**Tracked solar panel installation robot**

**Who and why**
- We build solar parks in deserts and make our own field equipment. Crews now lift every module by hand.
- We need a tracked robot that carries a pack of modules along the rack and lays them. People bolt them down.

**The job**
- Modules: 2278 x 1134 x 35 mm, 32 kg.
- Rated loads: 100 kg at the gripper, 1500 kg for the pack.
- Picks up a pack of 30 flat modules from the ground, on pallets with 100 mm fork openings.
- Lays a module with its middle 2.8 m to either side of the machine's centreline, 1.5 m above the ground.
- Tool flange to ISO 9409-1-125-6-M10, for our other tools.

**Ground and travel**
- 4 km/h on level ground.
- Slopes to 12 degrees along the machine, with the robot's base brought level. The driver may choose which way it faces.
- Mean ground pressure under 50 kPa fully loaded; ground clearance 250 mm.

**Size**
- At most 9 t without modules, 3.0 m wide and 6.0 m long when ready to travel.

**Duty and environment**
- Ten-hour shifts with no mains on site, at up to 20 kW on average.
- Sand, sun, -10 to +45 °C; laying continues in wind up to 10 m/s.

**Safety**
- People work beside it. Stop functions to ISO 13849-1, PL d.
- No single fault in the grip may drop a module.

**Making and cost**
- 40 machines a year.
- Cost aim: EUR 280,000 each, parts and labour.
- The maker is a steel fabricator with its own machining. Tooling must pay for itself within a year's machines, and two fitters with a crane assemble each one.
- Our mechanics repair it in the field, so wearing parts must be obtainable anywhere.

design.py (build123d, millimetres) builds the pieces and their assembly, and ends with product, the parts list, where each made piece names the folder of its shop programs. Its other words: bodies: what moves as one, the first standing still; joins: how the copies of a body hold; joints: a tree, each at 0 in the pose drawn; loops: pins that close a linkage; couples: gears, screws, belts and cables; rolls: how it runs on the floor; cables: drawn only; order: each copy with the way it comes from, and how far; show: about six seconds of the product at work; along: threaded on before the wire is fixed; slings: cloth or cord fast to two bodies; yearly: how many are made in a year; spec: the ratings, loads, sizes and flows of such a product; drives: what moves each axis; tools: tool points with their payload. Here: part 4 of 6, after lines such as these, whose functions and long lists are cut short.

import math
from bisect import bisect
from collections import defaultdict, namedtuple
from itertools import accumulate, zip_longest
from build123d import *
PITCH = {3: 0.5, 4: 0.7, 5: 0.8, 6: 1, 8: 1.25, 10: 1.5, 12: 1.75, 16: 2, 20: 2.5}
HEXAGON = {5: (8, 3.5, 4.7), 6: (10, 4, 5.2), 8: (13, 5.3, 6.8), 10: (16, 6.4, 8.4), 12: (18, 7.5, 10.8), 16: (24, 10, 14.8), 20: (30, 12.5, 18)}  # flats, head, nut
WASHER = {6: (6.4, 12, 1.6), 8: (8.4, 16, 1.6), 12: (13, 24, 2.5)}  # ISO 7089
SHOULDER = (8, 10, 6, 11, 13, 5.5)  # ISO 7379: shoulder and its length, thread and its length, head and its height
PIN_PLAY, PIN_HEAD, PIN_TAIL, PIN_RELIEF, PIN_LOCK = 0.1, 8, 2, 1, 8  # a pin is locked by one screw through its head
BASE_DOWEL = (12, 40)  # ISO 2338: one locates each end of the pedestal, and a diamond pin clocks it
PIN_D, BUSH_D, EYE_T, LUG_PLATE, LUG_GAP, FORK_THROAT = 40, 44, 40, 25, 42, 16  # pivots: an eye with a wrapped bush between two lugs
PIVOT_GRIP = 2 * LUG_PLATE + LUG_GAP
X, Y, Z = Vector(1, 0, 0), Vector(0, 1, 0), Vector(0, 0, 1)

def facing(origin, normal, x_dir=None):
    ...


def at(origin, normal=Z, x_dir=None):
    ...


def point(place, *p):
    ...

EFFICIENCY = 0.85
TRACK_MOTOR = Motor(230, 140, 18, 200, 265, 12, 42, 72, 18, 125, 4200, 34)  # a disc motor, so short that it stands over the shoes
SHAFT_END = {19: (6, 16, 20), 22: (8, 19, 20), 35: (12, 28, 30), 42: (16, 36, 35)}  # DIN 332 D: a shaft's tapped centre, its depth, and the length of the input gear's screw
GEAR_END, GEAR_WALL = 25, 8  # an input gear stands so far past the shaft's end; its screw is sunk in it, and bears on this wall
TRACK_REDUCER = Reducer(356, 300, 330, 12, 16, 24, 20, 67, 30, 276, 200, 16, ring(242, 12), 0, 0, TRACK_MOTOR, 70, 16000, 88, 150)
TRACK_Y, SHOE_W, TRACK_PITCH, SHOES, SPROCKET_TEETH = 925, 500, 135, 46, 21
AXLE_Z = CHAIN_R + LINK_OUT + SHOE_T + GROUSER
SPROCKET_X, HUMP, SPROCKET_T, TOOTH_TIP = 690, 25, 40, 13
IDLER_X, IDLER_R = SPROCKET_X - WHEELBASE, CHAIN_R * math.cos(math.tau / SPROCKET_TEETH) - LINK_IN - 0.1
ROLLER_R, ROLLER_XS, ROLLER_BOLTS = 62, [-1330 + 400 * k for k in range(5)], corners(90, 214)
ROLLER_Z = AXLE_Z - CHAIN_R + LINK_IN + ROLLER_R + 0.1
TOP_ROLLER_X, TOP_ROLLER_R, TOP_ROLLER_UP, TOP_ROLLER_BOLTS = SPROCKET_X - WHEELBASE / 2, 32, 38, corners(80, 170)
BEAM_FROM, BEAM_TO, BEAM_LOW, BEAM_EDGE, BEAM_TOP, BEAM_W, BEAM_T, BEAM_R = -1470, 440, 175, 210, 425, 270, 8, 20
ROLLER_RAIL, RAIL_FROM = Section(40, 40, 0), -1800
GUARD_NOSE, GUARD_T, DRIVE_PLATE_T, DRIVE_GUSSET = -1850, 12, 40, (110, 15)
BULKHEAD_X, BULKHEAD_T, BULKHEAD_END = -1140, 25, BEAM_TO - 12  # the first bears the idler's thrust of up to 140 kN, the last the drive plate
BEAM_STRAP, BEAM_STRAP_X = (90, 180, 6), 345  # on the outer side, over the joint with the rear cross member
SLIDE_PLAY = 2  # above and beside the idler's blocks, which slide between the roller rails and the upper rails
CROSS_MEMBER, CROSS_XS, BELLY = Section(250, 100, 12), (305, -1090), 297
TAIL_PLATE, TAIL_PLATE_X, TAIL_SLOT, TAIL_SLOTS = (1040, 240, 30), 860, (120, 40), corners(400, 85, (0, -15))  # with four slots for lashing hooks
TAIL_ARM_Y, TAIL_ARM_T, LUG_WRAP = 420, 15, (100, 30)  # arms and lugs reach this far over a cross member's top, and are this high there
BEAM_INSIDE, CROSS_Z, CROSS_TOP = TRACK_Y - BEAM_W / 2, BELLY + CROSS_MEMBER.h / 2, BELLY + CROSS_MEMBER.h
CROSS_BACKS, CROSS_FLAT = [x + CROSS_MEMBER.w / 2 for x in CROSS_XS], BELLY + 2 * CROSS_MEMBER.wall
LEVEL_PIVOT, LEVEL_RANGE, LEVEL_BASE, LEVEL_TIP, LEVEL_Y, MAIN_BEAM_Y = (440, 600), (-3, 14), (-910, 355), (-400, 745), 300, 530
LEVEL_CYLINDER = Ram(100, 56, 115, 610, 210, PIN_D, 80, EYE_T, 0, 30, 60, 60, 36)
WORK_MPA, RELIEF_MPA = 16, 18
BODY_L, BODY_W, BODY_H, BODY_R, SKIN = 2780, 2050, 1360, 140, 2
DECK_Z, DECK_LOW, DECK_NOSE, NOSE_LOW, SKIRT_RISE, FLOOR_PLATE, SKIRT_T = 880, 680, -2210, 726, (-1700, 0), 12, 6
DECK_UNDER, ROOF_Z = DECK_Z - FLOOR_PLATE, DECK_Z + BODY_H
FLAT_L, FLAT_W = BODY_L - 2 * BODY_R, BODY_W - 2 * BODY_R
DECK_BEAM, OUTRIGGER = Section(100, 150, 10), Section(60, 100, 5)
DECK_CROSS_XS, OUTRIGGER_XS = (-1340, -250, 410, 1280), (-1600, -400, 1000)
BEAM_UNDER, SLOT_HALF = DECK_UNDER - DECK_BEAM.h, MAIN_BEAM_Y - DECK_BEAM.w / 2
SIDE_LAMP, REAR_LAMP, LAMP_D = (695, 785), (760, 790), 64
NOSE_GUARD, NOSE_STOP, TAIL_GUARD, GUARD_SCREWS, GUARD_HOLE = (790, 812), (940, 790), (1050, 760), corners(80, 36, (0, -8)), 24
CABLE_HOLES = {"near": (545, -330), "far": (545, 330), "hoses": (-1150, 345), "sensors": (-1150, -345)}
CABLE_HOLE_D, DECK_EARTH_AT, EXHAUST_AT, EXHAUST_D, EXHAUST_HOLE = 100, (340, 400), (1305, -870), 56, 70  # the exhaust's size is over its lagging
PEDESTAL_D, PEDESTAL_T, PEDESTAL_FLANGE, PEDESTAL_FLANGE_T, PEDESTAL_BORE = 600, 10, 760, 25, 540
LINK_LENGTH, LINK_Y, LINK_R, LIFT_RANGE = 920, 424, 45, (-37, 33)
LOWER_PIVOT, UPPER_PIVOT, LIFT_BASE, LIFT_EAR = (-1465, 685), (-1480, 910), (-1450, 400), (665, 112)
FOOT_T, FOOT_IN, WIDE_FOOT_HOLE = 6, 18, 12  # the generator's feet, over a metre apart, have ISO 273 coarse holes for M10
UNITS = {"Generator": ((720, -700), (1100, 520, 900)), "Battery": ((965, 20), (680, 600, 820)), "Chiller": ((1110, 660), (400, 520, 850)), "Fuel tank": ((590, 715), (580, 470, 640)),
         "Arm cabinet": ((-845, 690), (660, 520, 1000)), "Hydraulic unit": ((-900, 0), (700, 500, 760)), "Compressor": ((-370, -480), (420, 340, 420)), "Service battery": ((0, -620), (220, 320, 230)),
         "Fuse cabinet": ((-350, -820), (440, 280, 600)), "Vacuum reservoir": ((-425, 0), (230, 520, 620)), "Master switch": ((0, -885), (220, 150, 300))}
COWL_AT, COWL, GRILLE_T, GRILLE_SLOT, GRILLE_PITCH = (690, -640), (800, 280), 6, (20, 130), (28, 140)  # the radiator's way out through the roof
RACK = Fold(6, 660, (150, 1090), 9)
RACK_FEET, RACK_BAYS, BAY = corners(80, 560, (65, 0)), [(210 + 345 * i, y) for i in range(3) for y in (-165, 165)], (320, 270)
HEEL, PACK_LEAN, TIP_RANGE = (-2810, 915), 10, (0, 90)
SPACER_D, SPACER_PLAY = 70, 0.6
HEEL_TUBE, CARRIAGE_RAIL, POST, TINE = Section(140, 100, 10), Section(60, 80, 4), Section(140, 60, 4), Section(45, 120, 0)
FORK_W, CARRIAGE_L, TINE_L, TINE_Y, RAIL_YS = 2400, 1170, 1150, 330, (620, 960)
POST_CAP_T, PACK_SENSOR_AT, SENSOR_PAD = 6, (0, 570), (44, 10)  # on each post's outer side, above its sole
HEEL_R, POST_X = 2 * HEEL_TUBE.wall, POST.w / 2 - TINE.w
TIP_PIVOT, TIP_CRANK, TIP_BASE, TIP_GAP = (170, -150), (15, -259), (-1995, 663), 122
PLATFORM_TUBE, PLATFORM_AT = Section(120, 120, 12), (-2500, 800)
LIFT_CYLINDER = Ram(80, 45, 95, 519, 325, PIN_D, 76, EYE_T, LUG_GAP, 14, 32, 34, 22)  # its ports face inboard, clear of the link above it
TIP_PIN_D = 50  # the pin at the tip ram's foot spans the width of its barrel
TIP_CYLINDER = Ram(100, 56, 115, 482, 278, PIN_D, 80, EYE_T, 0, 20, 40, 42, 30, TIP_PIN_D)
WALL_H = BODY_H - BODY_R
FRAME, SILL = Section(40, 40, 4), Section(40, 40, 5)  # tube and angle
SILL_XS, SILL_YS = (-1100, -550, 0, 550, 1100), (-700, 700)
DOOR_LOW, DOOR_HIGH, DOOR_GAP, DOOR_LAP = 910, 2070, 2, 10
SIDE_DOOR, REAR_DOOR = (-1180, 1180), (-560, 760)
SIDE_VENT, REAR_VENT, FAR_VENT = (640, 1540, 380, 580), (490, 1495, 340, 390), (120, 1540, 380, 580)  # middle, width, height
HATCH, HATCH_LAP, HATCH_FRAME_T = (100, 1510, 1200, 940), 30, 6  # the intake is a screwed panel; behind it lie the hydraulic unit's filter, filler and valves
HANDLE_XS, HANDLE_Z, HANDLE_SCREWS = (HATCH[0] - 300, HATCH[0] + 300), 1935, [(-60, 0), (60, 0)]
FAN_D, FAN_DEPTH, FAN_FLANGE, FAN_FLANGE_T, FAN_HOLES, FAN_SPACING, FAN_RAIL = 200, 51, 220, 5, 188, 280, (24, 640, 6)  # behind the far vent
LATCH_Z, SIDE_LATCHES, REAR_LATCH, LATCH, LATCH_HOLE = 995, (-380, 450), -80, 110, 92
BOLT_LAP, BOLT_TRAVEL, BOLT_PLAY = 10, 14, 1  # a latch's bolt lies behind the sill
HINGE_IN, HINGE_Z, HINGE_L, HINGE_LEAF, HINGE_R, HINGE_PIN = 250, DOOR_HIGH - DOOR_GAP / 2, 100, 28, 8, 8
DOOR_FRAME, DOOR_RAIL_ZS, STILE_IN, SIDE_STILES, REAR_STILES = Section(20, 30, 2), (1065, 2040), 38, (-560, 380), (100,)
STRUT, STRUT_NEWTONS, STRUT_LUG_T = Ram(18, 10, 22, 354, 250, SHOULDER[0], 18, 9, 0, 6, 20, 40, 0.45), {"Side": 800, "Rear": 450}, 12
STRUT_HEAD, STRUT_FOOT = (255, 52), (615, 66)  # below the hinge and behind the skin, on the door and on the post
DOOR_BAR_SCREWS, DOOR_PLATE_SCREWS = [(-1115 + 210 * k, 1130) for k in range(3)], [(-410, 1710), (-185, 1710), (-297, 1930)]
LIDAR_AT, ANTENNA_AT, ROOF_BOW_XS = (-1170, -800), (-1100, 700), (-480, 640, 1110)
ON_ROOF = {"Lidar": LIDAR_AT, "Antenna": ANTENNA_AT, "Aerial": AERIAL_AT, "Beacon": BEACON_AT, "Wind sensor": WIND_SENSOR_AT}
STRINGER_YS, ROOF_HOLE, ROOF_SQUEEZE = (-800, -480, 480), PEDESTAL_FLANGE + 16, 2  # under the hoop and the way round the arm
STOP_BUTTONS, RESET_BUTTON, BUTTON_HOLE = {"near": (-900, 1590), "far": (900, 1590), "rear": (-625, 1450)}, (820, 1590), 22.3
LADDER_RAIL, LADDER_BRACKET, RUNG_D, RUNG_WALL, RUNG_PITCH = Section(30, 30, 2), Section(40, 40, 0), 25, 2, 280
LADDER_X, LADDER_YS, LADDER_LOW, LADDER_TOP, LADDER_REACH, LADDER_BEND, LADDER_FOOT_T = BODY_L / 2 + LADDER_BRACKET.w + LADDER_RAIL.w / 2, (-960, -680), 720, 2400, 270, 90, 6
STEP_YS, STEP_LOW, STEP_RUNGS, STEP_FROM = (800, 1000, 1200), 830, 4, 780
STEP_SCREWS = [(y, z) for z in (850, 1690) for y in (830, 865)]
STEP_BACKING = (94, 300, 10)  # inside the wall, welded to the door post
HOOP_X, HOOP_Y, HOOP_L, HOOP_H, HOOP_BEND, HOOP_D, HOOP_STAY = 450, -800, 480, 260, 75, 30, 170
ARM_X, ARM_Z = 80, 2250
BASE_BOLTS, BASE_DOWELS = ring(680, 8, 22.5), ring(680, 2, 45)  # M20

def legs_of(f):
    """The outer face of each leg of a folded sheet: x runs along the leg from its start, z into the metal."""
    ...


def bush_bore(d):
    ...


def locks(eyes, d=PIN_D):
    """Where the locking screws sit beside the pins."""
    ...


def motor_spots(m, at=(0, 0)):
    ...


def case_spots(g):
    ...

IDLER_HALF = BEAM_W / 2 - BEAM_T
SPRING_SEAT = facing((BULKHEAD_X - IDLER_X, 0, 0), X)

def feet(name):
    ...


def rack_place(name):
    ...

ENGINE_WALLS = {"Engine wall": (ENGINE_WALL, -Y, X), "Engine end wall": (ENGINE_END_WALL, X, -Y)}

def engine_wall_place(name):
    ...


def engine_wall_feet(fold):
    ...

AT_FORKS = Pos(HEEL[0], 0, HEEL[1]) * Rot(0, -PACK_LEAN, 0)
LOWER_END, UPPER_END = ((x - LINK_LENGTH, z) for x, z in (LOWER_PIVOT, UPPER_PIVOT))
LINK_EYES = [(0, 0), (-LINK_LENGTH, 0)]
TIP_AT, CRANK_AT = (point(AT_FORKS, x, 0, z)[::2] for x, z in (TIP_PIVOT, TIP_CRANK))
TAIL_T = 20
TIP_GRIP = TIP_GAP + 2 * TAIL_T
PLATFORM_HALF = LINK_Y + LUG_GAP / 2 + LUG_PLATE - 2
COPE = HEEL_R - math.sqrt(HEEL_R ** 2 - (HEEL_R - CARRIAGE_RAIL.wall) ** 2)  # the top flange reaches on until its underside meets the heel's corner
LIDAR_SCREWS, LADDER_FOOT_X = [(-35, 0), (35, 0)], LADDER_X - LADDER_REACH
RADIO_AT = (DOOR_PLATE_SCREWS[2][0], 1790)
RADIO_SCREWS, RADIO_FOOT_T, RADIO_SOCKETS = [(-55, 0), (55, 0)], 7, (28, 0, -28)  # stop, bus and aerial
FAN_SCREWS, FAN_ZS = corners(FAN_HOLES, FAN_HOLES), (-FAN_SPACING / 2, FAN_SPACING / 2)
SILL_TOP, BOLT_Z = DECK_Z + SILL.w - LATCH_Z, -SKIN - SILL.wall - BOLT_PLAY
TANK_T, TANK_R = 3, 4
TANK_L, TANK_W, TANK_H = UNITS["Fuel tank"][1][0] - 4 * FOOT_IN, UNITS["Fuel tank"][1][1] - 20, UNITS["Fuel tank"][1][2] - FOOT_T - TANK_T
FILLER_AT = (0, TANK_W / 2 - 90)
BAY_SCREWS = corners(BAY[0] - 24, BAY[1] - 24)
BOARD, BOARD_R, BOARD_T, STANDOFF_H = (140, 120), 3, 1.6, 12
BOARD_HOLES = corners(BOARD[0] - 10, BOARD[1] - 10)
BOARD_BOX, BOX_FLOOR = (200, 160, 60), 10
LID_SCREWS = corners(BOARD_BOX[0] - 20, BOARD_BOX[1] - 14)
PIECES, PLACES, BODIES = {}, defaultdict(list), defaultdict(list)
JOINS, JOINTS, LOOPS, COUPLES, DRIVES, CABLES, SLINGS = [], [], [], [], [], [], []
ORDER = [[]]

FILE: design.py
WHITE, DARK, BLACK, CAST_GREY = "#eef1f0 paint", "#45474f paint", "#1d1d21 paint", "#d8dad6 paint"
S355, DC01, GREY_IRON, DUCTILE, A356 = "structural steel S355", "steel DC01", "cast iron", "ductile iron", "aluminium A356"


def made(material, finish, *names, **more):
    for name in names:
        PIECES[name] = {"folder": name.lower().replace(" ", "_"), "material": material, "finish": finish, **more}


def bought(name, sold_as, kg, finish=BLACK, material="steel", **more):
    PIECES[name] = {"bought": sold_as, "grams": round(kg * 1000, 1), "finish": finish, "material": material, **more}


def tapped(plane, spots, d, depth):
    return [{"male": False, "d": d, "pitch": PITCH[d], "from": tuple(plane.from_local_coords(p)), "to": tuple(plane.from_local_coords((*p, -depth)))} for p in spots]


def up(place):
    return Plane(place).z_dir


def stand(name, body, *places):
    first = len(PLACES[name])
    PLACES[name] += places
    names = [f"{name}-{first + k + 1}" for k in range(len(places))]
    BODIES[body] += names
    return names


def step(names, way, travel):
    ORDER[-1].append({"put": list(names), "from": tuple(way), "travel": travel} if ORDER[-1] else {"put": list(names)})


def put(name, body, place, way=Z, travel=300, **joins):
    """One copy, or a list of copies that go in together; weld=[...] and the like name what each is joined to."""
    names = stand(name, body, *(place if isinstance(place, list) else [place]))
    step(names, way, travel)
    JOINS.extend([n, other, kind] for kind, others in joins.items() for other in others for n in names)
    return names if isinstance(place, list) else names[0]


def begin():
    ORDER.append([])


def end(group, way, travel):
    steps = ORDER.pop()
    ORDER[-1].append({"group": group, "steps": steps})
    ORDER[-1].append({"put": ["@" + group], "from": tuple(way), "travel": travel} if len(ORDER[-1]) > 1 else {"put": ["@" + group]})


def route(*moves):
    """The last step's way, from its place outward, where one straight move is not enough."""
    ORDER[-1][-1] = {"put": ORDER[-1][-1]["put"], "path": [tuple(move) for move in moves]}


def standard(name, sold_as, body, face, spots, travel, aside=()):
    """Standard parts that go onto the face; aside holds the further moves of those that lie deep."""
    PIECES[name] = {"bought": sold_as}
    names = put(name, body, [face * Pos(*p) for p in spots], up(face), travel)
    if aside:
        route(up(face) * travel, *aside)
    return names


def screws(d, length, body, face, spots, kind="Cap screw", aside=()):
    norm = {"Cap screw": "ISO4762", "Button screw": "ISO7380", "Bolt": "ISO4017", "Set screw": "ISO4026"}[kind]
    return standard(f"{kind} M{d}x{length}", f"{norm} M{d}x{length}", body, face, spots, length + 2 + 15 * (kind == "Set screw"), aside)


def washers(d, body, face, spots, travel=20, aside=()):
    """Gives the face on top of them."""
    standard(f"Washer M{d}", f"ISO7089 M{d}", body, face, spots, travel, aside)
    return face * Pos(0, 0, WASHER[d][2])


def nuts(d, body, face, spots, travel=20, aside=(), washer=False):
    return standard(f"Lock nut M{d}", f"ISO7040 M{d}", body, washers(d, body, face, spots, travel, aside) if washer else face, spots, travel, aside)


def dowels(size, body, face, spots, into):
    """Pressed half their length into the face."""
    d, length = size
    JOINS.extend([name, into, "press"] for name in standard(f"Dowel {d}x{length}", f"ISO2338 {d}x{length}", body, face * Pos(0, 0, -length / 2), spots, length))


def base_pins(face, into):
    """A round pin and a diamond pin, which is relieved along the line between them."""
    (d, length), (first, second) = BASE_DOWEL, BASE_DOWELS
    dowels(BASE_DOWEL, "deck", face, [first], into)
    bought("Diamond pin", f"diamond locating pin {d} x {length} with collar, hardened and ground, shank r6", 0.03, "steel")
    put("Diamond pin", "deck", face * at((*second, -length / 2), Z, Vector(second)), Z, length, press=[into])


def earth_stud(body, place, on):
    bought("Earth stud", "weld-on earth stud M8, with lugs and lock nut", 0.03, "brass")
    put("Earth stud", body, place, up(place), 30, weld=[on])
    return place


def pin(d, grip, body, head):
    """A headed pin from the face at head, with its locking screw."""
    made("alloy steel 42CrMo4", "chrome", f"Pin {d}x{grip}")
    put(f"Pin {d}x{grip}", body, head, up(head), grip + PIN_TAIL + 2)
    screws(PIN_LOCK, 25, body, head * Pos(0, 0, PIN_HEAD), locks([(0, 0)], d))


def fork_threads(c):
    return [t for way in (-1, 1) for t in tapped(facing((c.closed, way * (c.fork / 2 + LUG_PLATE), 0), Y * way), locks([(0, 0)], c.pin), PIN_LOCK, LUG_PLATE) if c.fork]


def upright(y, thickness):
    """The place of a plate drawn in x and z, with its middle at y."""
    return Plane.XZ.offset(-y - thickness / 2).location


def pivot(body, x, z, y, way, grip=PIVOT_GRIP, lock=X, d=PIN_D):
    """A pin across the machine, centred on y, put in from that side."""
    pin(d, grip, body, at((x, y + way * grip / 2, z), Y * way, lock))


def bushes(body, eye, place, spots, d=PIN_D):
    bought(f"Bush {d}", f"wrapped composite bush {d} x {bush_bore(d)} x {EYE_T}", 0.002 * d, "tin-plated steel", "mild steel strip with sintered bronze and PTFE lining")
    put(f"Bush {d}", body, [place * Pos(*p) for p in spots], up(place), EYE_T + 2, press=[eye])


def hinge(name, on, moves, place, limits=None, **more):
    JOINTS.append({"name": name, "type": "hinge", "on": on, "moves": moves, "at": tuple(place.position), "axis": tuple(up(place)), **({"range": list(limits)} if limits else {}), **more})


def cylinder(name, kind, c, on, to, base, tip, way, travel, axis=Y):
    """A cylinder from a pin of one body to a pin of another, both along the axis."""
    base, tip = Vector(base), Vector(tip)
    along, out = (tip - base).normalized(), (tip - base).length - c.closed
    place = Plane(base, x_dir=along, z_dir=along.cross(axis) * math.copysign(1, along.X)).location
    roll = 180 * (c is LIFT_CYLINDER and Plane(place).y_dir.Y * base.Y > 0)
    pair = stand(f"{kind} barrel", f"{name} barrel", place * Rot(roll, 0, 0)) + stand(f"{kind} rod", f"{name} rod", place * Pos(out, 0, 0))
    step(pair, way, travel)
    hinge(f"{name} swing", on, f"{name} barrel", at(base, axis))
    JOINTS.append({"name": name, "type": "slide", "on": f"{name} barrel", "moves": f"{name} rod", "at": tuple(tip), "axis": tuple(along), "range": [-out, c.stroke - out]})
    LOOPS.append({"between": [f"{name} rod", to], "at": tuple(tip), "axis": tuple(axis)})
    return pair


def copies(name, piece):
    return [place * piece for place in PLACES[name]]


def motor(kind, m, on, rotor, place, length, aside=(), gear=None):
    """A motor on the face at place, its shaft along z. A reducer's input gear is first slid over the key, and screwed to the shaft's end."""
    thread, deep, screw = SHAFT_END[m.shaft]
    sort, sensor = ("IP67 axial-flux traction", "resolver, back EMF 85 V per 1000 rpm") if m is TRACK_MOTOR else ("AC servo", "absolute encoder")
    sold_as = f"{sort} motor {m.frame} frame, 400 V {m.kw} kW, {m.torque} N m, top speed {m.top_rpm} rpm, with 24 V brake and {sensor}"
    bought(f"{kind} motor case", sold_as, m.kg * 0.75)
    bought(f"{kind} motor rotor", sold_as, m.kg * 0.25, "steel", threads=tapped(Plane.XY.offset(m.reach), [(0, 0)], thread, deep))
    pair = stand(f"{kind} motor case", on, place) + stand(f"{kind} motor rotor", rotor, place)
    if gear:
        begin()
        step(pair, up(place), 0)
        step([gear], up(place), m.reach)
        screws(thread, screw, rotor, place * Pos(0, 0, m.reach + GEAR_WALL), [(0, 0)])
        end(f"{rotor} motor", -up(place), m.reach + GEAR_END + 5)
    else:
        step(pair, -up(place), m.reach + 5)
    if aside:
        route(-up(place) * (m.reach + GEAR_END + 25), aside[-1])
    screws(m.screw, length, on, place * Pos(0, 0, -m.flange) * Rot(180, 0, 0), motor_spots(m), aside=aside)
    return pair


def reducer(joint, kind, g, on, moves, face, out, length, aside=(), later=()):
    """A reducer on the face, its carrier turned as the place out is. Its input gear goes in with the motor, if that sits on it; later are screws that go in with another piece."""
    sold_as = f"{'hollow cycloidal' if g.hollow else 'planetary track' if g is TRACK_REDUCER else 'cycloidal'} reducer {g.flange} mm, {g.ratio}:1, with main bearings and seal{', bolt circle to suit the sprocket' if g is TRACK_REDUCER else ''}"
    share = 0.64 if g.hollow else 0.27 if g is TRACK_REDUCER else 0.44  # of the mass, in the case
    finish = BLACK if g is TRACK_REDUCER else "steel"
    rear = tapped(facing((0, 0, -g.spigot), -Z), motor_spots(g.motor, (g.offset, 0)), g.motor.screw, 2 * g.motor.screw) if g.motor else []
    bought(f"{kind} reducer case", sold_as, g.kg * share, finish, threads=rear)
    bought(f"{kind} reducer carrier", sold_as, g.kg * (0.99 - share), finish, threads=tapped(Plane.XY.offset(g.rise), g.out_spots, g.out_screw, 2.25 * g.out_screw))
    bought(f"{kind} reducer input", sold_as, 0.35 + g.kg * 0.003, "steel")
    case, = stand(f"{kind} reducer case", on, face)
    carrier, = stand(f"{kind} reducer carrier", moves, out * Pos(0, 0, -g.rise))
    pinion, = stand(f"{kind} reducer input", f"{joint} input", face * Pos(g.offset, 0, 0))
    step([case, carrier] if g.motor else [case, carrier, pinion], up(face), g.spigot + 30)
    screws(g.screw, length, on, face * Pos(0, 0, g.lip), [p for p in case_spots(g) if p not in later], aside=aside)
    hinge(f"{joint} input", on, f"{joint} input", face * Pos(g.offset, 0, 0))
    COUPLES.append({"follows": f"{joint} input", "drive": joint, "ratio": g.ratio, "between": [pinion, carrier], "unit": True})
    return pinion

# ---- Undercarriage
SIDES = {"near": -1, "far": 1}
made(S355, "#34363c paint", "Cross member", "Track beam", "Roller rail", "Upper rail", "Bulkhead", "Idler guard", "Drive plate", "Drive gusset", "Beam strap", "Tail arm", "Tail plate", "Pivot lug", "Level foot lug")
bought("Sprocket", "drive sprocket for 135 pitch chain, 21 teeth, bore 200, 12 holes for M16 on a 242 circle", 37)
bought("Track", "steel track chain, 135 pitch, 46 links, with 500 mm triple-grouser shoes", 472, "#4a423e paint")
for part, kg in (("shell", 9), ("shaft", 5)):
    bought(f"Roller {part}", "sealed track roller for 135 pitch chain", kg)
    bought(f"Top roller {part}", "sealed carrier roller for 135 pitch chain", kg / 3.5)
bought("Idler wheel", "front idler with yoke, recoil spring and grease tensioner", 36)
bought("Idler yoke", "front idler with yoke, recoil spring and grease tensioner", 44, threads=tapped(SPRING_SEAT, [(0, 0)], 16, 34))

for side, s in SIDES.items():
    y = s * TRACK_Y
    begin()
    beam = put("Track beam", "chassis", at(((BEAM_FROM + BEAM_TO) / 2, y - BEAM_W / 2, BEAM_EDGE), Y, Z))
    bulkheads = put("Bulkhead", "chassis", [at((x, y, BEAM_LOW + ROLLER_RAIL.h), X) for x in (BULKHEAD_X, CROSS_XS[0] - CROSS_MEMBER.w / 2, BULKHEAD_END - BULKHEAD_T)], -Z, 300, weld=[beam])
    for way in (-1, 1):
        rail = put("Roller rail", "chassis", at((RAIL_FROM, y + way * (IDLER_HALF - ROLLER_RAIL.w / 2), BEAM_LOW + ROLLER_RAIL.h / 2), X), -Z, 100, weld=[beam, *bulkheads])
        guard = put("Idler guard", "chassis", upright(y + way * (IDLER_HALF + GUARD_T / 2), GUARD_T), Y * way, 100, weld=[beam, rail])
        put("Upper rail", "chassis", at((RAIL_FROM, y + way * (IDLER_HALF - ROLLER_RAIL.w / 2), 2 * AXLE_Z - BEAM_LOW - ROLLER_RAIL.h / 2 + SLIDE_PLAY), X), -X, 750, weld=[beam, guard])
    drive_plate = put("Drive plate", "chassis", upright(s * (BEAM_INSIDE + BEAM_T + DRIVE_PLATE_T / 2), DRIVE_PLATE_T) * Pos(SPROCKET_X, AXLE_Z), X, 100, weld=[beam, bulkheads[-1]])
    put("Beam strap", "chassis", at((BEAM_STRAP_X, y + s * BEAM_W / 2, BEAM_EDGE + BEAM_STRAP[1] / 2), Y * s), Y * s, 30, weld=[beam])
    if s < 0:
        end("near track frame", Z, 0)
        members = put("Cross member", "chassis", [at((x, -BEAM_INSIDE, CROSS_Z), Y) for x in CROSS_XS], Y, 100, weld=[beam])
    else:
        end("far track frame", Y, 100)
        JOINS += [[member, beam, "weld"] for member in members]
    put("Drive gusset", "chassis", at((CROSS_BACKS[0], s * (BEAM_INSIDE + BEAM_T), CROSS_Z + s * DRIVE_GUSSET[1] / 2), -Z * s), Z, 300, weld=[drive_plate, members[0]])
arms = put("Tail arm", "chassis", [upright(s * TAIL_ARM_Y, TAIL_ARM_T) for s in SIDES.values()], Z, 200, weld=members[:1])
put("Tail plate", "chassis", at((TAIL_PLATE_X, 0, BELLY + TAIL_PLATE[1] / 2), X), X, 50, weld=arms)
CHASSIS_EARTH = earth_stud("chassis", at((CROSS_BACKS[0], LEVEL_Y, CROSS_Z), X), members[0])
LUG_OFFSETS = [way * (LUG_GAP + LUG_PLATE) / 2 for way in (-1, 1)]
for offset in LUG_OFFSETS:
    put("Pivot lug", "chassis", [upright(s * MAIN_BEAM_Y + offset, LUG_PLATE) for s in SIDES.values()], Z, 100, weld=members[:1])
    put("Level foot lug", "chassis", [upright(s * LEVEL_Y + offset, LUG_PLATE) for s in SIDES.values()], X, 100, weld=members[1:])

AT_TRACK_MOTOR = {}
for side, s in SIDES.items():
    y, drive = s * TRACK_Y, f"{side} track"
    hub = upright(y, 0) * Pos(IDLER_X, AXLE_Z)
    idler = stand("Idler wheel", f"{side} idler", hub)
    step(stand("Idler yoke", "chassis", hub) + idler, -X, 750)
    hinge(f"{side} idler", "chassis", f"{side} idler", at(hub.position, Y))
    screws(16, 50, "chassis", at((BULKHEAD_X + BULKHEAD_T, y, AXLE_Z), X), [(0, 0)], "Bolt", [-Z * 200])
    place = Pos(TOP_ROLLER_X, y, BEAM_TOP + TOP_ROLLER_UP)
    step(stand("Top roller shaft", "chassis", place) + stand("Top roller shell", f"{side} top roller", place), Z, 100)
    hinge(f"{side} top roller", "chassis", f"{side} top roller", at(place.position, Y))
    screws(10, 35, "chassis", Pos(TOP_ROLLER_X, y, BEAM_TOP + 12), TOP_ROLLER_BOLTS)
    for way in (-1, 1):
        nuts(10, "chassis", at((TOP_ROLLER_X, y, BEAM_TOP - BEAM_T), -Z), [p for p in TOP_ROLLER_BOLTS if p[1] * way > 0], aside=[Y * way * 50, -Z * 300])
    for k, x in enumerate(ROLLER_XS, 1):
        place = Pos(x, y, ROLLER_Z)
        step(stand("Roller shaft", "chassis", place) + stand("Roller shell", f"{side} roller {k}", place), -Z, 150)
        hinge(f"{side} roller {k}", "chassis", f"{side} roller {k}", at(place.position, Y))
    screws(12, 40, "chassis", at((0, y, BEAM_LOW - 20), -Z), [(x + dx, dy) for x in ROLLER_XS for dx, dy in ROLLER_BOLTS])
    face = at((SPROCKET_X, s * (BEAM_INSIDE + BEAM_T + DRIVE_PLATE_T), AXLE_Z), Y * s)
    out = face * Pos(0, 0, TRACK_REDUCER.rise)
    pinion = reducer(drive, "Track", TRACK_REDUCER, "chassis", f"{side} sprocket", face, out, 45)
    AT_TRACK_MOTOR[side] = face * Pos(0, 0, -TRACK_REDUCER.spigot) * Rot(0, 0, 90 + 90 * s)  # its sockets face up
    pair = motor("Track", TRACK_MOTOR, "chassis", f"{drive} input", AT_TRACK_MOTOR[side], 40, [-Y * s * TRACK_MOTOR.length, Z * 600], pinion)
    PLACES["Track reducer input"][-1] = AT_TRACK_MOTOR[side] * Pos(0, 0, TRACK_REDUCER.spigot)
    sprocket = put("Sprocket", f"{side} sprocket", out, Y * s, TRACK_REDUCER.nose + 20)
    screws(16, 70, f"{side} sprocket", out * Pos(0, 0, SPROCKET_T), TRACK_REDUCER.out_spots)
    hinge(drive, "chassis", f"{side} sprocket", at(face.position, Y))
    track = stand("Track", "chassis", upright(y, 0))
    ORDER[-1].append({"put": track, "in_place": "wound"})
    COUPLES.append({"follows": f"{side} idler", "drive": drive, "between": [sprocket, idler[0]], "belt": track[0]})
    DRIVES.append({"joint": drive, "by": pair, "rated": round(TRACK_MOTOR.torque * TRACK_REDUCER.ratio * EFFICIENCY), "peak": TRACK_REDUCER.limit, "speed": 350, "brake": True})

# ---- Deck
made(S355, DARK, "Floor", "Main beam", "Cross beam", "Outrigger", "Side skirt", "Rear skirt", "Nose plate", "Scanner bracket", "Deck eye", "Level head lug", "Hanger", "Pedestal ring", "Pedestal foot", "Pedestal tube")
bought("Grommet", "EPDM edge trim for 12 mm plate", 0.06, "black rubber", "rubber")
bought("Lamp", "round LED marker lamp 64 mm, 24 V 3 W, M12 stud", 0.09, "#f2efe2 plastic", "PC", threads=[{"male": True, "d": 12, "pitch": PITCH[12], "from": (0, 0, 0), "to": (0, 0, -22)}])

bought("Safety scanner", "outdoor safety laser scanner 24 V 7 W, 275 degrees, protective field 5.5 m, two safe outputs, IP67", 1.2, BLACK, "aluminium", threads=tapped(facing((0, 0, 0), -Z), [(x, -y) for x, y in GUARD_SCREWS], 6, 14))


def rams(kind, c):
    for part, share, finish in (("barrel", 0.58, BLACK), ("rod", 0.42, "chrome")):
        bought(f"{kind} cylinder {part}", f"hydraulic cylinder {c.bore}/{c.rod} x {c.stroke}, eyes {c.foot_pin or c.pin} and {c.pin} mm, 180 bar, with load-holding valves and stroke sensor", c.kg * share, finish, threads=fork_threads(c) * (part == "rod"))
    return f"{kind} cylinder"


def square_to(a, b):
    return Vector(b[1] - a[1], 0, a[0] - b[0]).normalized()


def ram_drive(joint, pair, count, c, pivot, base, tip, turns, speed):
    """Rated on the shortest lever, which is at one of the two ends of the turn."""
    foot, eye = (Vector(p[0] - pivot[0], 0, p[-1] - pivot[1]) for p in (base, tip))
    lever = min(abs(foot.cross((eye.rotate(Axis.Y, turn) - foot).normalized()).Y) for turn in turns)
    per_mpa = count * math.pi * c.bore ** 2 / 4 * lever / 1000
    DRIVES.append({"joint": joint, "by": pair, "rated": round(WORK_MPA * per_mpa), "peak": round(RELIEF_MPA * per_mpa), "speed": speed, "brake": True})


def lamp(place):
    put("Lamp", "deck", place, up(place), 30)
    nuts(12, "deck", place * at((0, 0, -SKIRT_T), -Z), [(0, 0)], aside=[-Z * 200])


begin()
floor = put("Floor", "deck", Pos(0, 0, DECK_UNDER))
beams = put("Main beam", "deck", [at((DECK_NOSE + SKIRT_T, s * MAIN_BEAM_Y, DECK_UNDER - DECK_BEAM.h / 2), X) for s in SIDES.values()], -Z, 100, weld=[floor])
crosses = put("Cross beam", "deck", [at((x, SLOT_HALF, DECK_UNDER - DECK_BEAM.h / 2), -Y) for x in DECK_CROSS_XS], -Z, 200, weld=[floor, *beams])
for beam, s in zip(beams, SIDES.values()):
    put("Outrigger", "deck", [at((x, s * (MAIN_BEAM_Y + DECK_BEAM.w / 2), DECK_UNDER - OUTRIGGER.h / 2), Y * s, -X * s) for x in OUTRIGGER_XS], -Z, 200, weld=[floor, beam])
    eye = put("Deck eye", "deck", upright(s * MAIN_BEAM_Y, EYE_T), -Z, 100, weld=[beam])
    skirt = put("Side skirt", "deck", upright(s * (BODY_W - SKIRT_T) / 2, SKIRT_T), Y * s, 100, weld=[floor])
    put("Nose plate", "deck", at((DECK_NOSE + SKIRT_T * (s < 0), 0, 0), X * s, Y * s), -X, 100, weld=[floor, skirt])
put("Scanner bracket", "deck", at((TAIL_GUARD[0] - SKIRT_T, 0, 0), X), -Z, 200, weld=[floor])
put("Rear skirt", "deck", at((FLAT_L / 2, -BODY_W / 2, (DECK_LOW + DECK_UNDER) / 2), Y), X, 200, weld=[floor, "Side skirt-1", "Side skirt-2"])
for offset in LUG_OFFSETS:
    put("Level head lug", "deck", [upright(s * LEVEL_Y + offset, LUG_PLATE) for s in SIDES.values()], -Z, 200, weld=[floor, crosses[1]])
    put("Hanger", "deck", [upright(s * (LINK_Y - offset), LUG_PLATE) for s in SIDES.values()], -X, 1000, weld=crosses[:1])
put("Pedestal ring", "deck", Pos(ARM_X, 0, DECK_Z), Z, 50, weld=[floor])
for k, s in enumerate(SIDES.values(), 1):
    bushes("deck", f"Deck eye-{k}", upright(s * MAIN_BEAM_Y, EYE_T), [LEVEL_PIVOT])
    lamp(at((SIDE_LAMP[0], s * BODY_W / 2, SIDE_LAMP[1]), Y * s))
lamp(at((BODY_L / 2, *REAR_LAMP), X))
AT_NOSE_GUARDS, AT_NOSE_STOPS = ([at((DECK_NOSE, s * y, z), -X, -Y) for s in SIDES.values()] for y, z in (NOSE_GUARD, NOSE_STOP))
AT_TAIL_GUARD = at((TAIL_GUARD[0], 0, TAIL_GUARD[1]), X)
for place in (*AT_NOSE_GUARDS, AT_TAIL_GUARD):
    put("Safety scanner", "deck", place)
    route(up(place) * 25, -Z * 200)
    screws(6, 16, "deck", place * at((0, 0, -SKIRT_T), -Z), [(x, -y) for x, y in GUARD_SCREWS], aside=[-Z * 200])
for place in AT_NOSE_STOPS:
    put("Stop button", "deck", place, -X, 60)
    put("Stop button nut", "deck", place * Pos(0, 0, -SKIRT_T - 6))
    route(X * 60, -Z * 200)
DECK_EARTH = earth_stud("deck", Pos(*DECK_EARTH_AT, DECK_Z), floor)
ORDER[-1].append({"put": stand("Grommet", "deck", *(Pos(*p, DECK_UNDER) for p in CABLE_HOLES.values())), "in_place": "wound"})
end("deck", Z, 600)
hinge("level", "chassis", "deck", at((LEVEL_PIVOT[0], MAIN_BEAM_Y, LEVEL_PIVOT[1]), Y), LEVEL_RANGE)
for side, s in SIDES.items():
    pivot("chassis", *LEVEL_PIVOT, s * MAIN_BEAM_Y, -s)
    pair = cylinder(f"{side} level ram", rams("Level", LEVEL_CYLINDER), LEVEL_CYLINDER, "deck", "chassis", (LEVEL_TIP[0], s * LEVEL_Y, LEVEL_TIP[1]), (LEVEL_BASE[0], s * LEVEL_Y, LEVEL_BASE[1]), square_to(LEVEL_BASE, LEVEL_TIP), 900)
    pivot("chassis", *LEVEL_BASE, s * LEVEL_Y, -s)
    pivot("deck", *LEVEL_TIP, s * LEVEL_Y, -s)
ram_drive("level", pair, 2, LEVEL_CYLINDER, LEVEL_PIVOT, LEVEL_BASE, LEVEL_TIP, LEVEL_RANGE, 2)
base_pins(Pos(ARM_X, 0, DECK_Z + PEDESTAL_FLANGE_T), "Pedestal ring-1")
begin()
foot = put("Pedestal foot", "deck", Pos(ARM_X, 0, DECK_Z + PEDESTAL_FLANGE_T))
tube = put("Pedestal tube", "deck", Pos(ARM_X, 0, DECK_Z + 2 * PEDESTAL_FLANGE_T), Z, 50, weld=[foot])
put("Pedestal ring", "deck", Pos(ARM_X, 0, ARM_Z - PEDESTAL_FLANGE_T), Z, 50, weld=[tube])
end("pedestal", Z, 100)
for way in (-1, 1):
    screws(20, 45, "deck", Pos(ARM_X, 0, DECK_Z + 2 * PEDESTAL_FLANGE_T), [p for p in BASE_BOLTS if p[0] * way > 0], aside=[X * 400 * way])

# ---- Carrier
made(S355, "#23262f paint", "Upper link", "Lower link", "Platform cheek", "Platform tail", "Platform tube", "Heel tube", "Carriage rail", "Carriage top", "Post", "Post cap", "Sensor pad", "Tine", "Fork eye", "Crank lug")
made(S355, "zinc steel", "Spacer")
bought("Pack sensor", "tilt sensor, CAN, 24 V, IP67, M8 stud", 0.3, BLACK, "aluminium", threads=[{"male": True, "d": 8, "pitch": PITCH[8], "from": (0, 0, 0), "to": (0, 0, -12)}])
for part, kg, finish, material in (("frame", 4, "aluminium", "aluminium"), ("seal", 0.08, "black rubber", "silicone"), ("glass", 28, "#4a423d paint", "glass")):
    bought(f"Module {part}", "solar module 2278 x 1134 x 35", kg, finish, material, prop=True)


def module(body, place):
    """A module with its glass on z = 0, facing down."""
    frame, seal, glass = (stand(f"Module {part}", body, place)[0] for part in ("frame", "seal", "glass"))
    step([frame, seal, glass], -up(place) if body == "forks" else up(place), 100)
    return frame, glass


for side, s in SIDES.items():
    for link, root in (("Lower", LOWER_PIVOT), ("Upper", UPPER_PIVOT)):
        name, place = f"{side} {link.lower()} link", upright(s * LINK_Y, EYE_T) * Pos(*root)
        begin()
        bushes(name, put(f"{link} link", name, place), place, LINK_EYES + [(-LIFT_EAR[0], -LIFT_EAR[1])] * (link == "Lower"))
        end(name, -X, 900)
        pivot("deck", *root, s * LINK_Y, -s)
        axis = at((root[0], s * LINK_Y, root[1]), Y)
        if name == "near lower link":  # by the rams' stroke sensors, the controller lowers the forks past the deck only when they are level, and the deck too
            hinge("lift", "deck", name, axis, LIFT_RANGE, after={"tip": 80, "level": 0})
        else:
            hinge(name, "deck", name, axis)
    ear = (LOWER_PIVOT[0] - LIFT_EAR[0], s * LINK_Y, LOWER_PIVOT[1] - LIFT_EAR[1])
    lift_pair = cylinder(f"{side} lift ram", rams("Lift", LIFT_CYLINDER), LIFT_CYLINDER, "deck", f"{side} lower link", (LIFT_BASE[0], s * LINK_Y, LIFT_BASE[1]), ear, Vector(-0.3, 0, -1).normalized(), 500)
    pivot("deck", *LIFT_BASE, s * LINK_Y, -s)
    pivot(f"{side} lift ram rod", ear[0], ear[2], ear[1], -s, lock=Plane(PLACES["Lift cylinder rod"][-1]).x_dir)
    if s < 0:
        ram_drive("lift", lift_pair, 2, LIFT_CYLINDER, LOWER_PIVOT, LIFT_BASE, ear, LIFT_RANGE, 6)
begin()
tube = put("Platform tube", "platform", at((PLATFORM_AT[0], -PLATFORM_HALF, PLATFORM_AT[1]), Y))
for s in SIDES.values():
    put("Platform tail", "platform", upright(s * (TIP_GAP + TAIL_T) / 2, TAIL_T), Y * s, 500, weld=[tube])
    for offset in LUG_OFFSETS:
        put("Platform cheek", "platform", upright(s * (LINK_Y + offset), LUG_PLATE), Y * s, 150, weld=[tube])
end("platform", -X, 700)
hinge("platform", "near lower link", "platform", at((LOWER_END[0], -LINK_Y, LOWER_END[1]), Y))
for side, s in SIDES.items():
    for link, (x, z) in (("lower", LOWER_END), ("upper", UPPER_END)):
        pivot("platform", x, z, s * LINK_Y, s)
        if (side, link) != ("near", "lower"):
            LOOPS.append({"between": [f"{side} {link} link", "platform"], "at": (x, s * LINK_Y, z), "axis": tuple(Y)})
begin()
heel = put("Heel tube", "forks", AT_FORKS * at((HEEL_TUBE.w / 2, FORK_W / 2, -HEEL_TUBE.h / 2), -Y))
along, across = Plane(AT_FORKS).x_dir, up(AT_FORKS)
rails = put("Carriage rail", "forks", [AT_FORKS * at((HEEL_TUBE.w - COPE, s * y, -CARRIAGE_RAIL.h / 2), X) for y in RAIL_YS for s in SIDES.values()], along, 100, weld=[heel])
put("Carriage top", "forks", AT_FORKS * at((CARRIAGE_L + CARRIAGE_RAIL.w / 2, RAIL_YS[-1] + CARRIAGE_RAIL.w / 2, -CARRIAGE_RAIL.h / 2), -Y), along, 100, weld=rails)
put("Tine", "forks", [AT_FORKS * Pos(-TINE.w / 2, s * TINE_Y, -HEEL_TUBE.h) for s in SIDES.values()], -along, 100, weld=[heel])
for offset in LUG_OFFSETS:
    put("Crank lug", "forks", AT_FORKS * upright(offset, LUG_PLATE), -across, 100, weld=[heel])
for s in SIDES.values():
    y = s * (FORK_W + POST.h) / 2
    post = put("Post", "forks", AT_FORKS * Pos(POST_X, y, -HEEL_TUBE.h), Y * s, 100, weld=[heel])
    put("Post cap", "forks", AT_FORKS * Pos(POST_X, y, TINE_L), across, 50, weld=[post])
    put("Sensor pad", "forks", AT_FORKS * at((PACK_SENSOR_AT[0], s * (FORK_W / 2 + POST.h), PACK_SENSOR_AT[1]), Y * s), Y * s, 30, weld=[post])
    put("Fork eye", "forks", AT_FORKS * upright(s * LINK_Y, EYE_T), -across, 150, weld=[heel])
for k, s in enumerate(SIDES.values(), 1):
    bushes("forks", f"Fork eye-{k}", AT_FORKS * upright(s * LINK_Y, EYE_T), [TIP_PIVOT])
    put("Pack sensor", "forks", PLACES["Sensor pad"][k - 1] * Pos(0, 0, SENSOR_PAD[1]) * Rot(0, 0, 90 * s), Y * s, 30)
end("forks", Vector(-0.5, 0, 1).normalized(), 900)
hinge("tip", "platform", "forks", at((TIP_AT[0], LINK_Y, TIP_AT[1]), -Y), TIP_RANGE)
for s in SIDES.values():
    pivot("platform", *TIP_AT, s * LINK_Y, s)
tip_pair = cylinder("tip ram", rams("Tip", TIP_CYLINDER), TIP_CYLINDER, "platform", "forks", (TIP_BASE[0], 0, TIP_BASE[1]), (CRANK_AT[0], 0, CRANK_AT[1]), -Z, 300)
put("Spacer", "platform", [at((TIP_BASE[0], s * (EYE_T / 2 + SPACER_PLAY), TIP_BASE[1]), Y * s) for s in SIDES.values()], -Z, 150)
pivot("platform", *TIP_BASE, 0, -1, TIP_GRIP, d=TIP_PIN_D)
pivot("forks", *CRANK_AT, 0, -1, lock=along)
ram_drive("tip", tip_pair, 1, TIP_CYLINDER, TIP_AT, TIP_BASE, CRANK_AT, [-turn for turn in TIP_RANGE], 5)

# ---- What the shell hides
GREY = "#9da1a4 paint"
made(S355, GREY, "Rack", "Rack gusset", "Tank base", "Tank wall", "Tank lid", *ENGINE_WALLS)
made("FR4", "green", "Stop board")
bought("Generator", "diesel generator set 400 V 20 kW, with top radiator, two 24 V fans 3600 m3/h, cowl, lagged silencer, starter, run input and rubber mounts", 430, "#35506b paint")
bought("Battery", "lithium iron phosphate battery 540 V 60 kWh, with protection, thermistors, fuse, precharge, two contactors with mirror contacts and a lockable service disconnect", 500, "#2b2d31 paint")
bought("Chiller", "chiller 400 V 3 kW, two coolant circuits, with fan and pumps", 70, GREY)
bought("Arm cabinet", "robot controller 400 V 12 kVA, six servo drives, brake outputs, safe torque off", 190, "#c9ccc8 paint")
bought("Hydraulic unit", "hydraulic power unit 400 V 7.5 kW, 160 bar, relief 180 bar, 24 l/min, 80 l, three proportional valves, pump drive with safe torque off", 200, "#2f5d8a paint")
bought("Compressor", "oil-free compressor 400 V 0.75 kW, 12 l receiver", 26, GREY)
bought("Service battery", "sealed lead battery 24 V 45 Ah, with fuse", 24, "black plastic", "PP")
bought("Fuse cabinet", "distribution cabinet IP65: 400 V 63 A with four circuit breakers, 24 V 150 A with eleven fuses", 22, "#c9ccc8 paint")
bought("Master switch", "two-pole battery isolator 24 V 250 A, padlockable, in an IP66 box", 3, "#c9ccc8 paint")
bought("Vacuum reservoir", "twin vacuum receiver 2 x 20 l, with check valves and gauges", 18, GREY)
bought("Filler", "weld-in filler neck with sealed cap, dip tube, suction, return and breather unions", 0.9)
bought("Standoff", "hexagon standoff M3 x 12, male and female", 0.0025, "brass", "brass", threads=[{"male": True, "d": 3, "pitch": PITCH[3], "from": (0, 0, 0), "to": (0, 0, -6)}, *tapped(Plane.XY.offset(STANDOFF_H), [(0, 0)], 3, 7)])
BOX_SOLD_AS = "polycarbonate enclosure IP66 200 x 160, flanged, with clear lid, gasket and eight cable glands M16"
bought("Board box", BOX_SOLD_AS, 0.9, "grey plastic", "PC", threads=tapped(Plane.XY.offset(BOX_FLOOR), BOARD_HOLES, 3, 7) + tapped(Plane.XY.offset(BOARD_BOX[2]), LID_SCREWS, 4, 12))
bought("Board lid", BOX_SOLD_AS, 0.1, "clear", "PC")
RACK_UNITS = {
    "power": [("Charger", "on-board charger 400 V to 540 V 20 kW, liquid-cooled", 20), ("Inverter", "inverter 540 V to 400 V three-phase 40 kVA, 60 kVA for 10 s, liquid-cooled", 28)]
    + [("Track controller", "traction inverter 540 V 25 kW, 200 A peak, liquid-cooled, resolver input, safe torque off, brake output with its own supply", 12)] * 2
    + [("High voltage box", "high-voltage box 750 V 250 A, branch fuses, bus discharge, insulation monitor", 12), ("Converter", "DC-DC converter 540 V to 24 V 3 kW", 7)],
    "control": [("Vacuum pump", "diaphragm vacuum pump 24 V 150 W, 80 l/min, with filter and vacuum switch", 7)] * 2
    + [("Vehicle controller", "vehicle controller 24 V, CAN, valve outputs, analogue inputs, inertial unit", 4), ("Vision computer", "fanless computer 24 V 60 W with neural processor and RTK receiver", 6),
       ("Safety controller", "safety controller 24 V, PL e: nine two-channel inputs, two monitored resets, two safe outputs and two with an off delay, feedback input, CAN", 4)]}

AT_UNIT = {name: Pos(*middle, DECK_Z) for name, (middle, _) in UNITS.items()}
for name, place in AT_UNIT.items():
    if name == "Fuel tank":
        begin()
        base = put("Tank base", "deck", place)
        walls = [put("Tank wall", "deck", place * at((way * (TANK_T - TANK_L / 2), -way * TANK_W / 2, FOOT_T + TANK_H / 2), Y * way, X * way), Z, 700, weld=[base]) for way in (1, -1)]
        JOINS.append([*walls, "weld"])
        lid = put("Tank lid", "deck", place * Pos(0, 0, FOOT_T + TANK_H), Z, 50, weld=walls)
        AT_FILLER = place * Pos(*FILLER_AT, FOOT_T + TANK_H + TANK_T)
        put("Filler", "deck", AT_FILLER, Z, TANK_H + 20, weld=[lid])
        end("fuel tank", Z, 1500)
    else:
        put(name, "deck", place, Z, 1500)
    screws(10, 16, "deck", place * Pos(0, 0, FOOT_T), feet(name), aside=[Z * 1500])
begin()
first = put("Engine wall", "deck", engine_wall_place("Engine wall"))
put("Engine end wall", "deck", engine_wall_place("Engine end wall"), -X, 50, weld=[first])
end("engine walls", Z, 1500)
for name, (fold, inward, _) in ENGINE_WALLS.items():
    screws(8, 12, "deck", engine_wall_place(name) * Pos(0, 0, fold.t), engine_wall_feet(fold), aside=[Z * 300, -inward * 14, Z * 1200])
AT_BAY = {}
for rack, units in RACK_UNITS.items():
    begin()
    frame = put("Rack", "deck", rack_place(rack))
    put("Rack gusset", "deck", [rack_place(rack) * upright(way * (RACK.width / 2 - 10), RACK.t) for way in (-1, 1)], Z, 1200, weld=[frame])
    bays = [rack_place(rack) * legs_of(RACK)[1].location * at((x, y, 0), -Z) for x, y in RACK_BAYS]
    for place, (name, sold_as, kg) in zip(bays, units):
        bought(name, sold_as, kg, "aluminium", "aluminium")
        AT_BAY[put(name, "deck", place, up(place), 50)] = place
        screws(6, 12, "deck", place * Pos(0, 0, FOOT_T), BAY_SCREWS)
    if rack == "control":
        AT_BOARD = bays[-1] * Pos(0, 0, BOX_FLOOR + STANDOFF_H)
        put("Board box", "deck", bays[-1], up(AT_BOARD), 50)
        screws(6, 12, "deck", bays[-1] * Pos(0, 0, FOOT_T), BAY_SCREWS)
        put("Standoff", "deck", [bays[-1] * Pos(*p, BOX_FLOOR) for p in BOARD_HOLES], up(AT_BOARD), 60)
        put("Stop board", "deck", AT_BOARD, up(AT_BOARD), 60)
        screws(3, 6, "deck", AT_BOARD * Pos(0, 0, BOARD_T), BOARD_HOLES)
        put("Board lid", "deck", bays[-1] * Pos(0, 0, BOARD_BOX[2]), up(AT_BOARD), 20)
        screws(4, 12, "deck", bays[-1] * Pos(0, 0, BOARD_BOX[2] + 4), LID_SCREWS)
    end(f"{rack} rack", Z, 1500)
    screws(10, 16, "deck", rack_place(rack) * Pos(0, 0, RACK.t), RACK_FEET, aside=[Z * 1500])

# ---- Shell. It is vented, and what is in it is sealed. Each face's place has x along the wall, y up from the ground and z outward
made(DC01, WHITE, "Side wall", "Rear wall", "Front wall", "Front panel", "Corner post", "Corner cap", "Roof", "Near door", "Far door", "Rear door")
made("mild steel S235", WHITE, "Side sill", "End sill", "Side header", "End header", "Door post", "Long stringer", "Short stringer", "Roof hoop", "Hoop stay",
     "Side door rail", "Rear door rail", "Door stile", "Door lug", "Post lug", "Door bar", "Door plate", "Fan rail", "Roof grille",
     "Ladder rail", "Ladder rung", "Ladder foot", "Step rail", "Step rung", "Step bracket", "Step backing", "Hatch frame")
made("mild steel S235", DARK, "Ladder bracket")
for name, kg in (("Wall hinge", 0.16), ("Door hinge", 0.11)):
    bought(name, "weld-on flap hinge 16 x 100", kg, WHITE)
bought("Shoulder screw", "shoulder screw 8 x 10, M6, ISO 7379, 12.9", 0.011, "blackened steel", threads=[{"male": True, "d": SHOULDER[2], "pitch": PITCH[SHOULDER[2]], "from": (0, 0, 0), "to": (0, 0, -SHOULDER[3])}])
bought("Weld nut", "hexagon weld nut M8, DIN 929", 0.006, WHITE, threads=tapped(Plane.XY.offset(HEXAGON[8][2]), [(0, 0)], 8, HEXAGON[8][2]))
bought("Roof seal", "EPDM edge trim with a bulb seal, for 2 mm sheet", 0.3, "black rubber", "rubber")
bought("Latch", "paddle latch 110 x 110, lockable", 0.45, "black plastic", "zinc", threads=tapped(facing((0, 0, -24), -Z), [(0, 0)], 6, 12))
for name, kg in (("Latch bracket", 0.24), ("Latch bolt", 0.03)):
    bought(name, "paddle latch 110 x 110, lockable", kg, "zinc steel")
bought("Handle", "bow handle 120 mm, tapped M6", 0.08, "black plastic", "aluminium", threads=tapped(facing((0, 0, 0), -Z), HANDLE_SCREWS, 6, 14))
bought("Fan", "axial fan 24 V 48 W, 200 mm, 940 m3/h, with finger guard", 1.0, "black plastic", "PA6")
bought("Radio", "radio remote receiver 24 V, CAN, two-channel stop, safe reset, aerial socket", 0.5, "#d9a512 plastic", "PA6")
for name, *sold_as in (("Lidar", "lidar 24 V 12 W, Ethernet, IP67", 1.1, "#16233f paint", "aluminium"), ("Antenna", "RTK satellite antenna", 0.45, "white plastic", "ASA"),
                       ("Aerial", "roof aerial 433 MHz for the radio remote", 0.2, "black plastic", "ASA"), ("Beacon", "LED beacon with 100 dB sounder, 24 V 10 W, IP66", 0.6, "orange plastic", "PC"),
                       ("Wind sensor", "ultrasonic wind sensor 24 V 1 W, 0 to 60 m/s, CAN, IP66", 0.6, "white plastic", "ASA")):
    bought(name, *sold_as, threads=tapped(facing((0, 0, 0), -Z), LIDAR_SCREWS, 6, 12))
for name, sold_as, colour in (("Stop button", "latching mushroom stop switch 24 V, 22 mm, two NC contacts, IP67", "red"), ("Reset button", "flush push button 24 V, 22 mm, one NO contact, IP67", "blue")):
    for part, kg, finish, male, z0, z1 in ((name, 0.05, f"{colour} plastic", True, -13, 0), (f"{name} nut", 0.004, "grey plastic", False, 0, 6)):
        bought(part, sold_as, kg, finish, "PA6", threads=[{"male": male, "d": 22, "pitch": 1.5, "from": (0, 0, z0), "to": (0, 0, z1)}])
FACES = {"near": at((0, -BODY_W / 2, 0), -Y), "rear": at((BODY_L / 2, 0, 0), X), "far": at((0, BODY_W / 2, 0), Y, -X), "front": at((-BODY_L / 2, 0, 0), -X, -Y)}
DOORS = {"near": (SIDE_DOOR, SIDE_LATCHES, SIDE_STILES), "rear": (REAR_DOOR, [REAR_LATCH], REAR_STILES), "far": (SIDE_DOOR, SIDE_LATCHES, SIDE_STILES)}

strut_head, strut_foot = (Vector(below, behind + HINGE_R) for below, behind in (STRUT_HEAD, STRUT_FOOT))
strut_spread = math.degrees(math.acos((strut_head.length ** 2 + strut_foot.length ** 2 - (STRUT.closed + STRUT.stroke) ** 2) / (2 * strut_head.length * strut_foot.length)))
DOOR_OPEN = round(strut_spread + strut_head.get_angle(strut_foot), 2)  # where the struts are right out


def strut_seats(side):
    """The faces on which each strut's two eyes sit: on the door, and on the post."""
    face, ends = FACES[side], [(x - way * STILE_IN, way) for x, way in zip(DOORS[side][0], (-1, 1))]
    return [(face * at((x + way * STRUT_LUG_T / 2, HINGE_Z - STRUT_HEAD[0], -STRUT_HEAD[1]), X * way, -Z),
             face * at((x + way * (STRUT_LUG_T / 2 + SHOULDER[1]), HINGE_Z - STRUT_FOOT[0], -STRUT_FOOT[1]), -X * way, -Z)) for x, way in ends]


def from_below(side):
    return -up(FACES[side]) * 120, -Z * 1300


def hang(side, opening, stiles):
    """Welds a door, and hangs it from its top edge; gives its joint."""
    face, body_name, kind = FACES[side], f"{side} door", "Side" if side in SIDES else "Rear"
    inward, depth, ends = -up(face), -SKIN - DOOR_FRAME.h / 2, (opening[0] + STILE_IN, opening[1] - STILE_IN)
    begin()
    sheet = put(f"{side.title()} door", body_name, face * Pos(0, 0, -SKIN))
    rails = put(f"{kind} door rail", body_name, [face * at((ends[0] - DOOR_FRAME.w / 2, z, depth), X) for z in DOOR_RAIL_ZS], inward, 60, weld=[sheet])
    uprights = put("Door stile", body_name, [face * at((x, DOOR_RAIL_ZS[0] + DOOR_FRAME.w / 2, depth), Y, -X) for x in (*ends, *stiles)], inward, 60, weld=[sheet, *rails])
    for (head, _), stile in zip(strut_seats(side), uprights):
        put("Door lug", body_name, head * Pos(0, 0, -STRUT_LUG_T), inward, 60, weld=[stile])
    if side == "far":
        put("Fan rail", body_name, [INTAKE * Pos(way * FAN_HOLES / 2, 0) for way in (-1, 1)], inward, 100, weld=[sheet])
    end(body_name, -inward, 120)
    count = 3 if side in SIDES else 2
    for k in range(count):
        place = face * Pos(opening[0] + HINGE_IN + k * (opening[1] - opening[0] - 2 * HINGE_IN) / (count - 1), HINGE_Z)
        fixed, moving = stand("Wall hinge", "deck", place) + stand("Door hinge", body_name, place)
        step([fixed, moving], -inward, 40)
        JOINS.extend([[fixed, walls[side], "weld"], [moving, sheet, "weld"]])
    for (_, foot), post in zip(strut_seats(side), posts[side]):
        put("Post lug", "deck", foot * Pos(0, 0, -STRUT_LUG_T), weld=[post])
        route(*from_below(side))
    hinge(body_name, "deck", body_name, place * at((0, 0, HINGE_R), -X), (0, DOOR_OPEN), after={})
    return JOINTS[-1]


def button(name, side, spot):
    body_name, place = f"{side} door" if side in SIDES else "deck", FACES[side] * Pos(*spot)
    put(name, body_name, place, up(place), 60)
    put(f"{name} nut", body_name, place * Pos(0, 0, -SKIN - 6))
    route(*from_below(side))


def fit_out(side, latches, door_joint):
    """What is screwed to a coated door: its fittings, its latches and its two gas struts."""
    face, body_name, kind, way_in = FACES[side], f"{side} door", "Side" if side in SIDES else "Rear", from_below(side)
    if side == "near":
        for name, spots in (("Door bar", DOOR_BAR_SCREWS), ("Door plate", DOOR_PLATE_SCREWS)):
            put(name, body_name, face * Pos(0, 0, -SKIN - 6))
            route(*way_in)
            screws(10, 20, body_name, face, spots, "Button screw")
            nuts(10, body_name, face * at((0, 0, -SKIN - 6), -Z), [(x, -z) for x, z in spots], aside=way_in)
        put("Radio", body_name, AT_RADIO)
        route(*way_in)
        screws(5, 12, body_name, AT_RADIO * Pos(0, 0, RADIO_FOOT_T), RADIO_SCREWS, aside=way_in)
    if side == "far":
        for place in AT_FANS:
            put("Fan", body_name, place)
            route(*way_in)
            screws(5, 10, body_name, place * Pos(0, 0, FAN_FLANGE_T), FAN_SCREWS, aside=way_in)
        button("Reset button", side, RESET_BUTTON)
    button("Stop button", side, STOP_BUTTONS[side])
    for k, x in enumerate(latches, 1):
        place, name = face * Pos(x, LATCH_Z), f"{side} latch {k}"
        put("Latch", body_name, place, up(face), 50)
        step(stand("Latch bracket", body_name, place) + stand("Latch bolt", name, place), -up(face), 120)
        route(*way_in)
        screws(6, 12, body_name, place * at((0, 0, -28), -Z), [(0, 0)], aside=way_in)
        JOINTS.append({"name": name, "type": "slide", "on": body_name, "moves": name, "at": point(place, 0, SILL_TOP + 6, BOLT_Z - 5), "axis": tuple(Z), "range": [0, BOLT_TRAVEL]})
        door_joint["after"][name] = BOLT_TRAVEL
    for part, share, finish in (("barrel", 0.54, BLACK), ("rod", 0.46, "chrome")):
        bought(f"{kind} strut {part}", f"gas spring 10/22, stroke 250, length 604, {STRUT_NEWTONS[kind]} N, eyes", STRUT.kg * share, finish)
    for k, (head, foot) in enumerate(strut_seats(side), 1):
        pair = cylinder(f"{side} strut {k}", f"{kind} strut", STRUT, body_name, "deck", point(head, 0, 0, SHOULDER[1] / 2), point(foot, 0, 0, SHOULDER[1] / 2), -up(face), 120, Plane(face).x_dir)
        route(*way_in)
        for on, seat_face in ((body_name, head), ("deck", foot)):
            put("Shoulder screw", on, seat_face)
            route(up(seat_face) * 24, *way_in)
    door_joint["holds_by"] = pair


AT_RADIO = FACES["near"] * at((*RADIO_AT, -SKIN - 6), -Z, -X)
INTAKE = FACES["far"] * at((*FAR_VENT[:2], -SKIN), -Z, -X)
AT_FANS = [INTAKE * Pos(0, z, FAN_RAIL[2]) for z in FAN_ZS]
UNDER_SKIN = ROOF_Z - SKIN - FRAME.h / 2
begin()
roof = put("Roof", "deck", Pos(0, 0, ROOF_Z - SKIN))
bows = put("End header", "deck", [at((x, FLAT_W / 2, UNDER_SKIN), -Y) for x in ROOF_BOW_XS], -Z, 60, weld=[roof])
for k, name in enumerate(("Long stringer", "Short stringer")):
    put(name, "deck", [at((ROOF_BOW_XS[k] + FRAME.w / 2, y, UNDER_SKIN), X) for y in STRINGER_YS], -Z, 60, weld=[roof, *bows[k:k + 2]])
SHELL_EARTH = earth_stud("deck", at((ROOF_BOW_XS[0] + 130, STRINGER_YS[-1], ROOF_Z - SKIN - FRAME.h), -Z), "Long stringer-3")
put("Roof grille", "deck", Pos(*COWL_AT, ROOF_Z), Z, 400, weld=[roof])
hoop = put("Roof hoop", "deck", Pos(HOOP_X, HOOP_Y, ROOF_Z), Z, 50, weld=[roof])
put("Hoop stay", "deck", Pos(HOOP_X + HOOP_STAY, HOOP_Y, ROOF_Z), -Y, 60, weld=[roof, hoop])
walls, posts = {}, {}
for side, face in FACES.items():
    kind, length, spots = ("Side", FLAT_L, SILL_XS) if side in SIDES else ("End", FLAT_W, SILL_YS)
    begin()
    sheet = put(f"{side.title() if kind == 'End' else kind} wall", "deck", face * at((0, DECK_Z, 0), -Z, Y))
    angle = put(f"{kind} sill", "deck", face * at((length / 2, DECK_Z, -SKIN), -X, Y), -up(face), 60, weld=[sheet])
    put("Weld nut", "deck", [face * at((x, DECK_Z + SILL.wall, -SKIN - SILL.h / 2), Y) for x in spots], -up(face), 60, weld=[angle])
    header = put(f"{kind} header", "deck", face * at((length / 2, DECK_Z + WALL_H - FRAME.h / 2, -SKIN - FRAME.w / 2), -X, Z), -up(face), 60, weld=[sheet])
    edges = DOORS[side][0] if side in DOORS else REAR_DOOR
    posts[side] = put("Door post", "deck", [face * at((x + way * (FRAME.w / 2 - DOOR_LAP), DECK_Z + SILL.w, -SKIN - FRAME.w / 2), Y) for x, way in zip(edges, (-1, 1))], -up(face), 60, weld=[sheet, header])
    if side == "rear":
        put("Step backing", "deck", face * Pos(0, 0, -SKIN - STEP_BACKING[2]), -X, 60, weld=[sheet, posts[side][1]])
    if side == "front":
        put("Hatch frame", "deck", face * Pos(0, 0, -SKIN - HATCH_FRAME_T), X, 60, weld=[sheet])
    end(f"{side} wall", up(face), 200)
    JOINS.append([sheet, roof, "weld"])
    walls[side] = sheet
for (side, face), after in zip(FACES.items(), ("rear", "far", "front", "near")):
    corner, pair = face * Pos((FLAT_L if side in SIDES else FLAT_W) / 2, DECK_Z, 0), [walls[side], walls[after]]
    outward = (up(face) + Plane(face).x_dir).normalized()
    post = put("Corner post", "deck", corner * at((0, WALL_H / 2, 0), -Z), outward, 200, weld=pair)
    put("Corner cap", "deck", corner * Pos(0, WALL_H, -BODY_R), (outward + Z).normalized(), 200, weld=[post, *pair])
door_joints = {side: hang(side, opening, stiles) for side, (opening, _, stiles) in DOORS.items()}
# Here the shell's welding ends, and it is coated with its doors propped open
for side, (_, latches, _) in DOORS.items():
    fit_out(side, latches, door_joints[side])
for name, spot in ON_ROOF.items():
    put(name, "deck", Pos(*spot, ROOF_Z), Z, 50)
    screws(6, 12, "deck", at((*spot, ROOF_Z - SKIN), -Z), LIDAR_SCREWS)
begin()
rails = put("Step rail", "deck", [Pos(LADDER_X, STEP_YS[0], STEP_LOW)])
for y, next_y in zip(STEP_YS, STEP_YS[1:]):
    rungs = put("Step rung", "deck", [at((LADDER_X, y + LADDER_RAIL.w / 2, STEP_LOW + 40 + k * RUNG_PITCH), Y) for k in range(STEP_RUNGS)], Y, 50, weld=rails[-1:])
    rails.append(put("Step rail", "deck", Pos(LADDER_X, next_y, STEP_LOW), Y, 50, weld=rungs))
put("Step bracket", "deck", [at(((BODY_L + LADDER_BRACKET.w) / 2, STEP_FROM, z), Y) for _, z in STEP_SCREWS[::2]], -X, 50, weld=rails)
end("steps", X, 100)
BRACKET_FACE = FACES["rear"] * Pos(0, 0, LADDER_BRACKET.w)
screws(8, 65, "deck", BRACKET_FACE, STEP_SCREWS[2:])
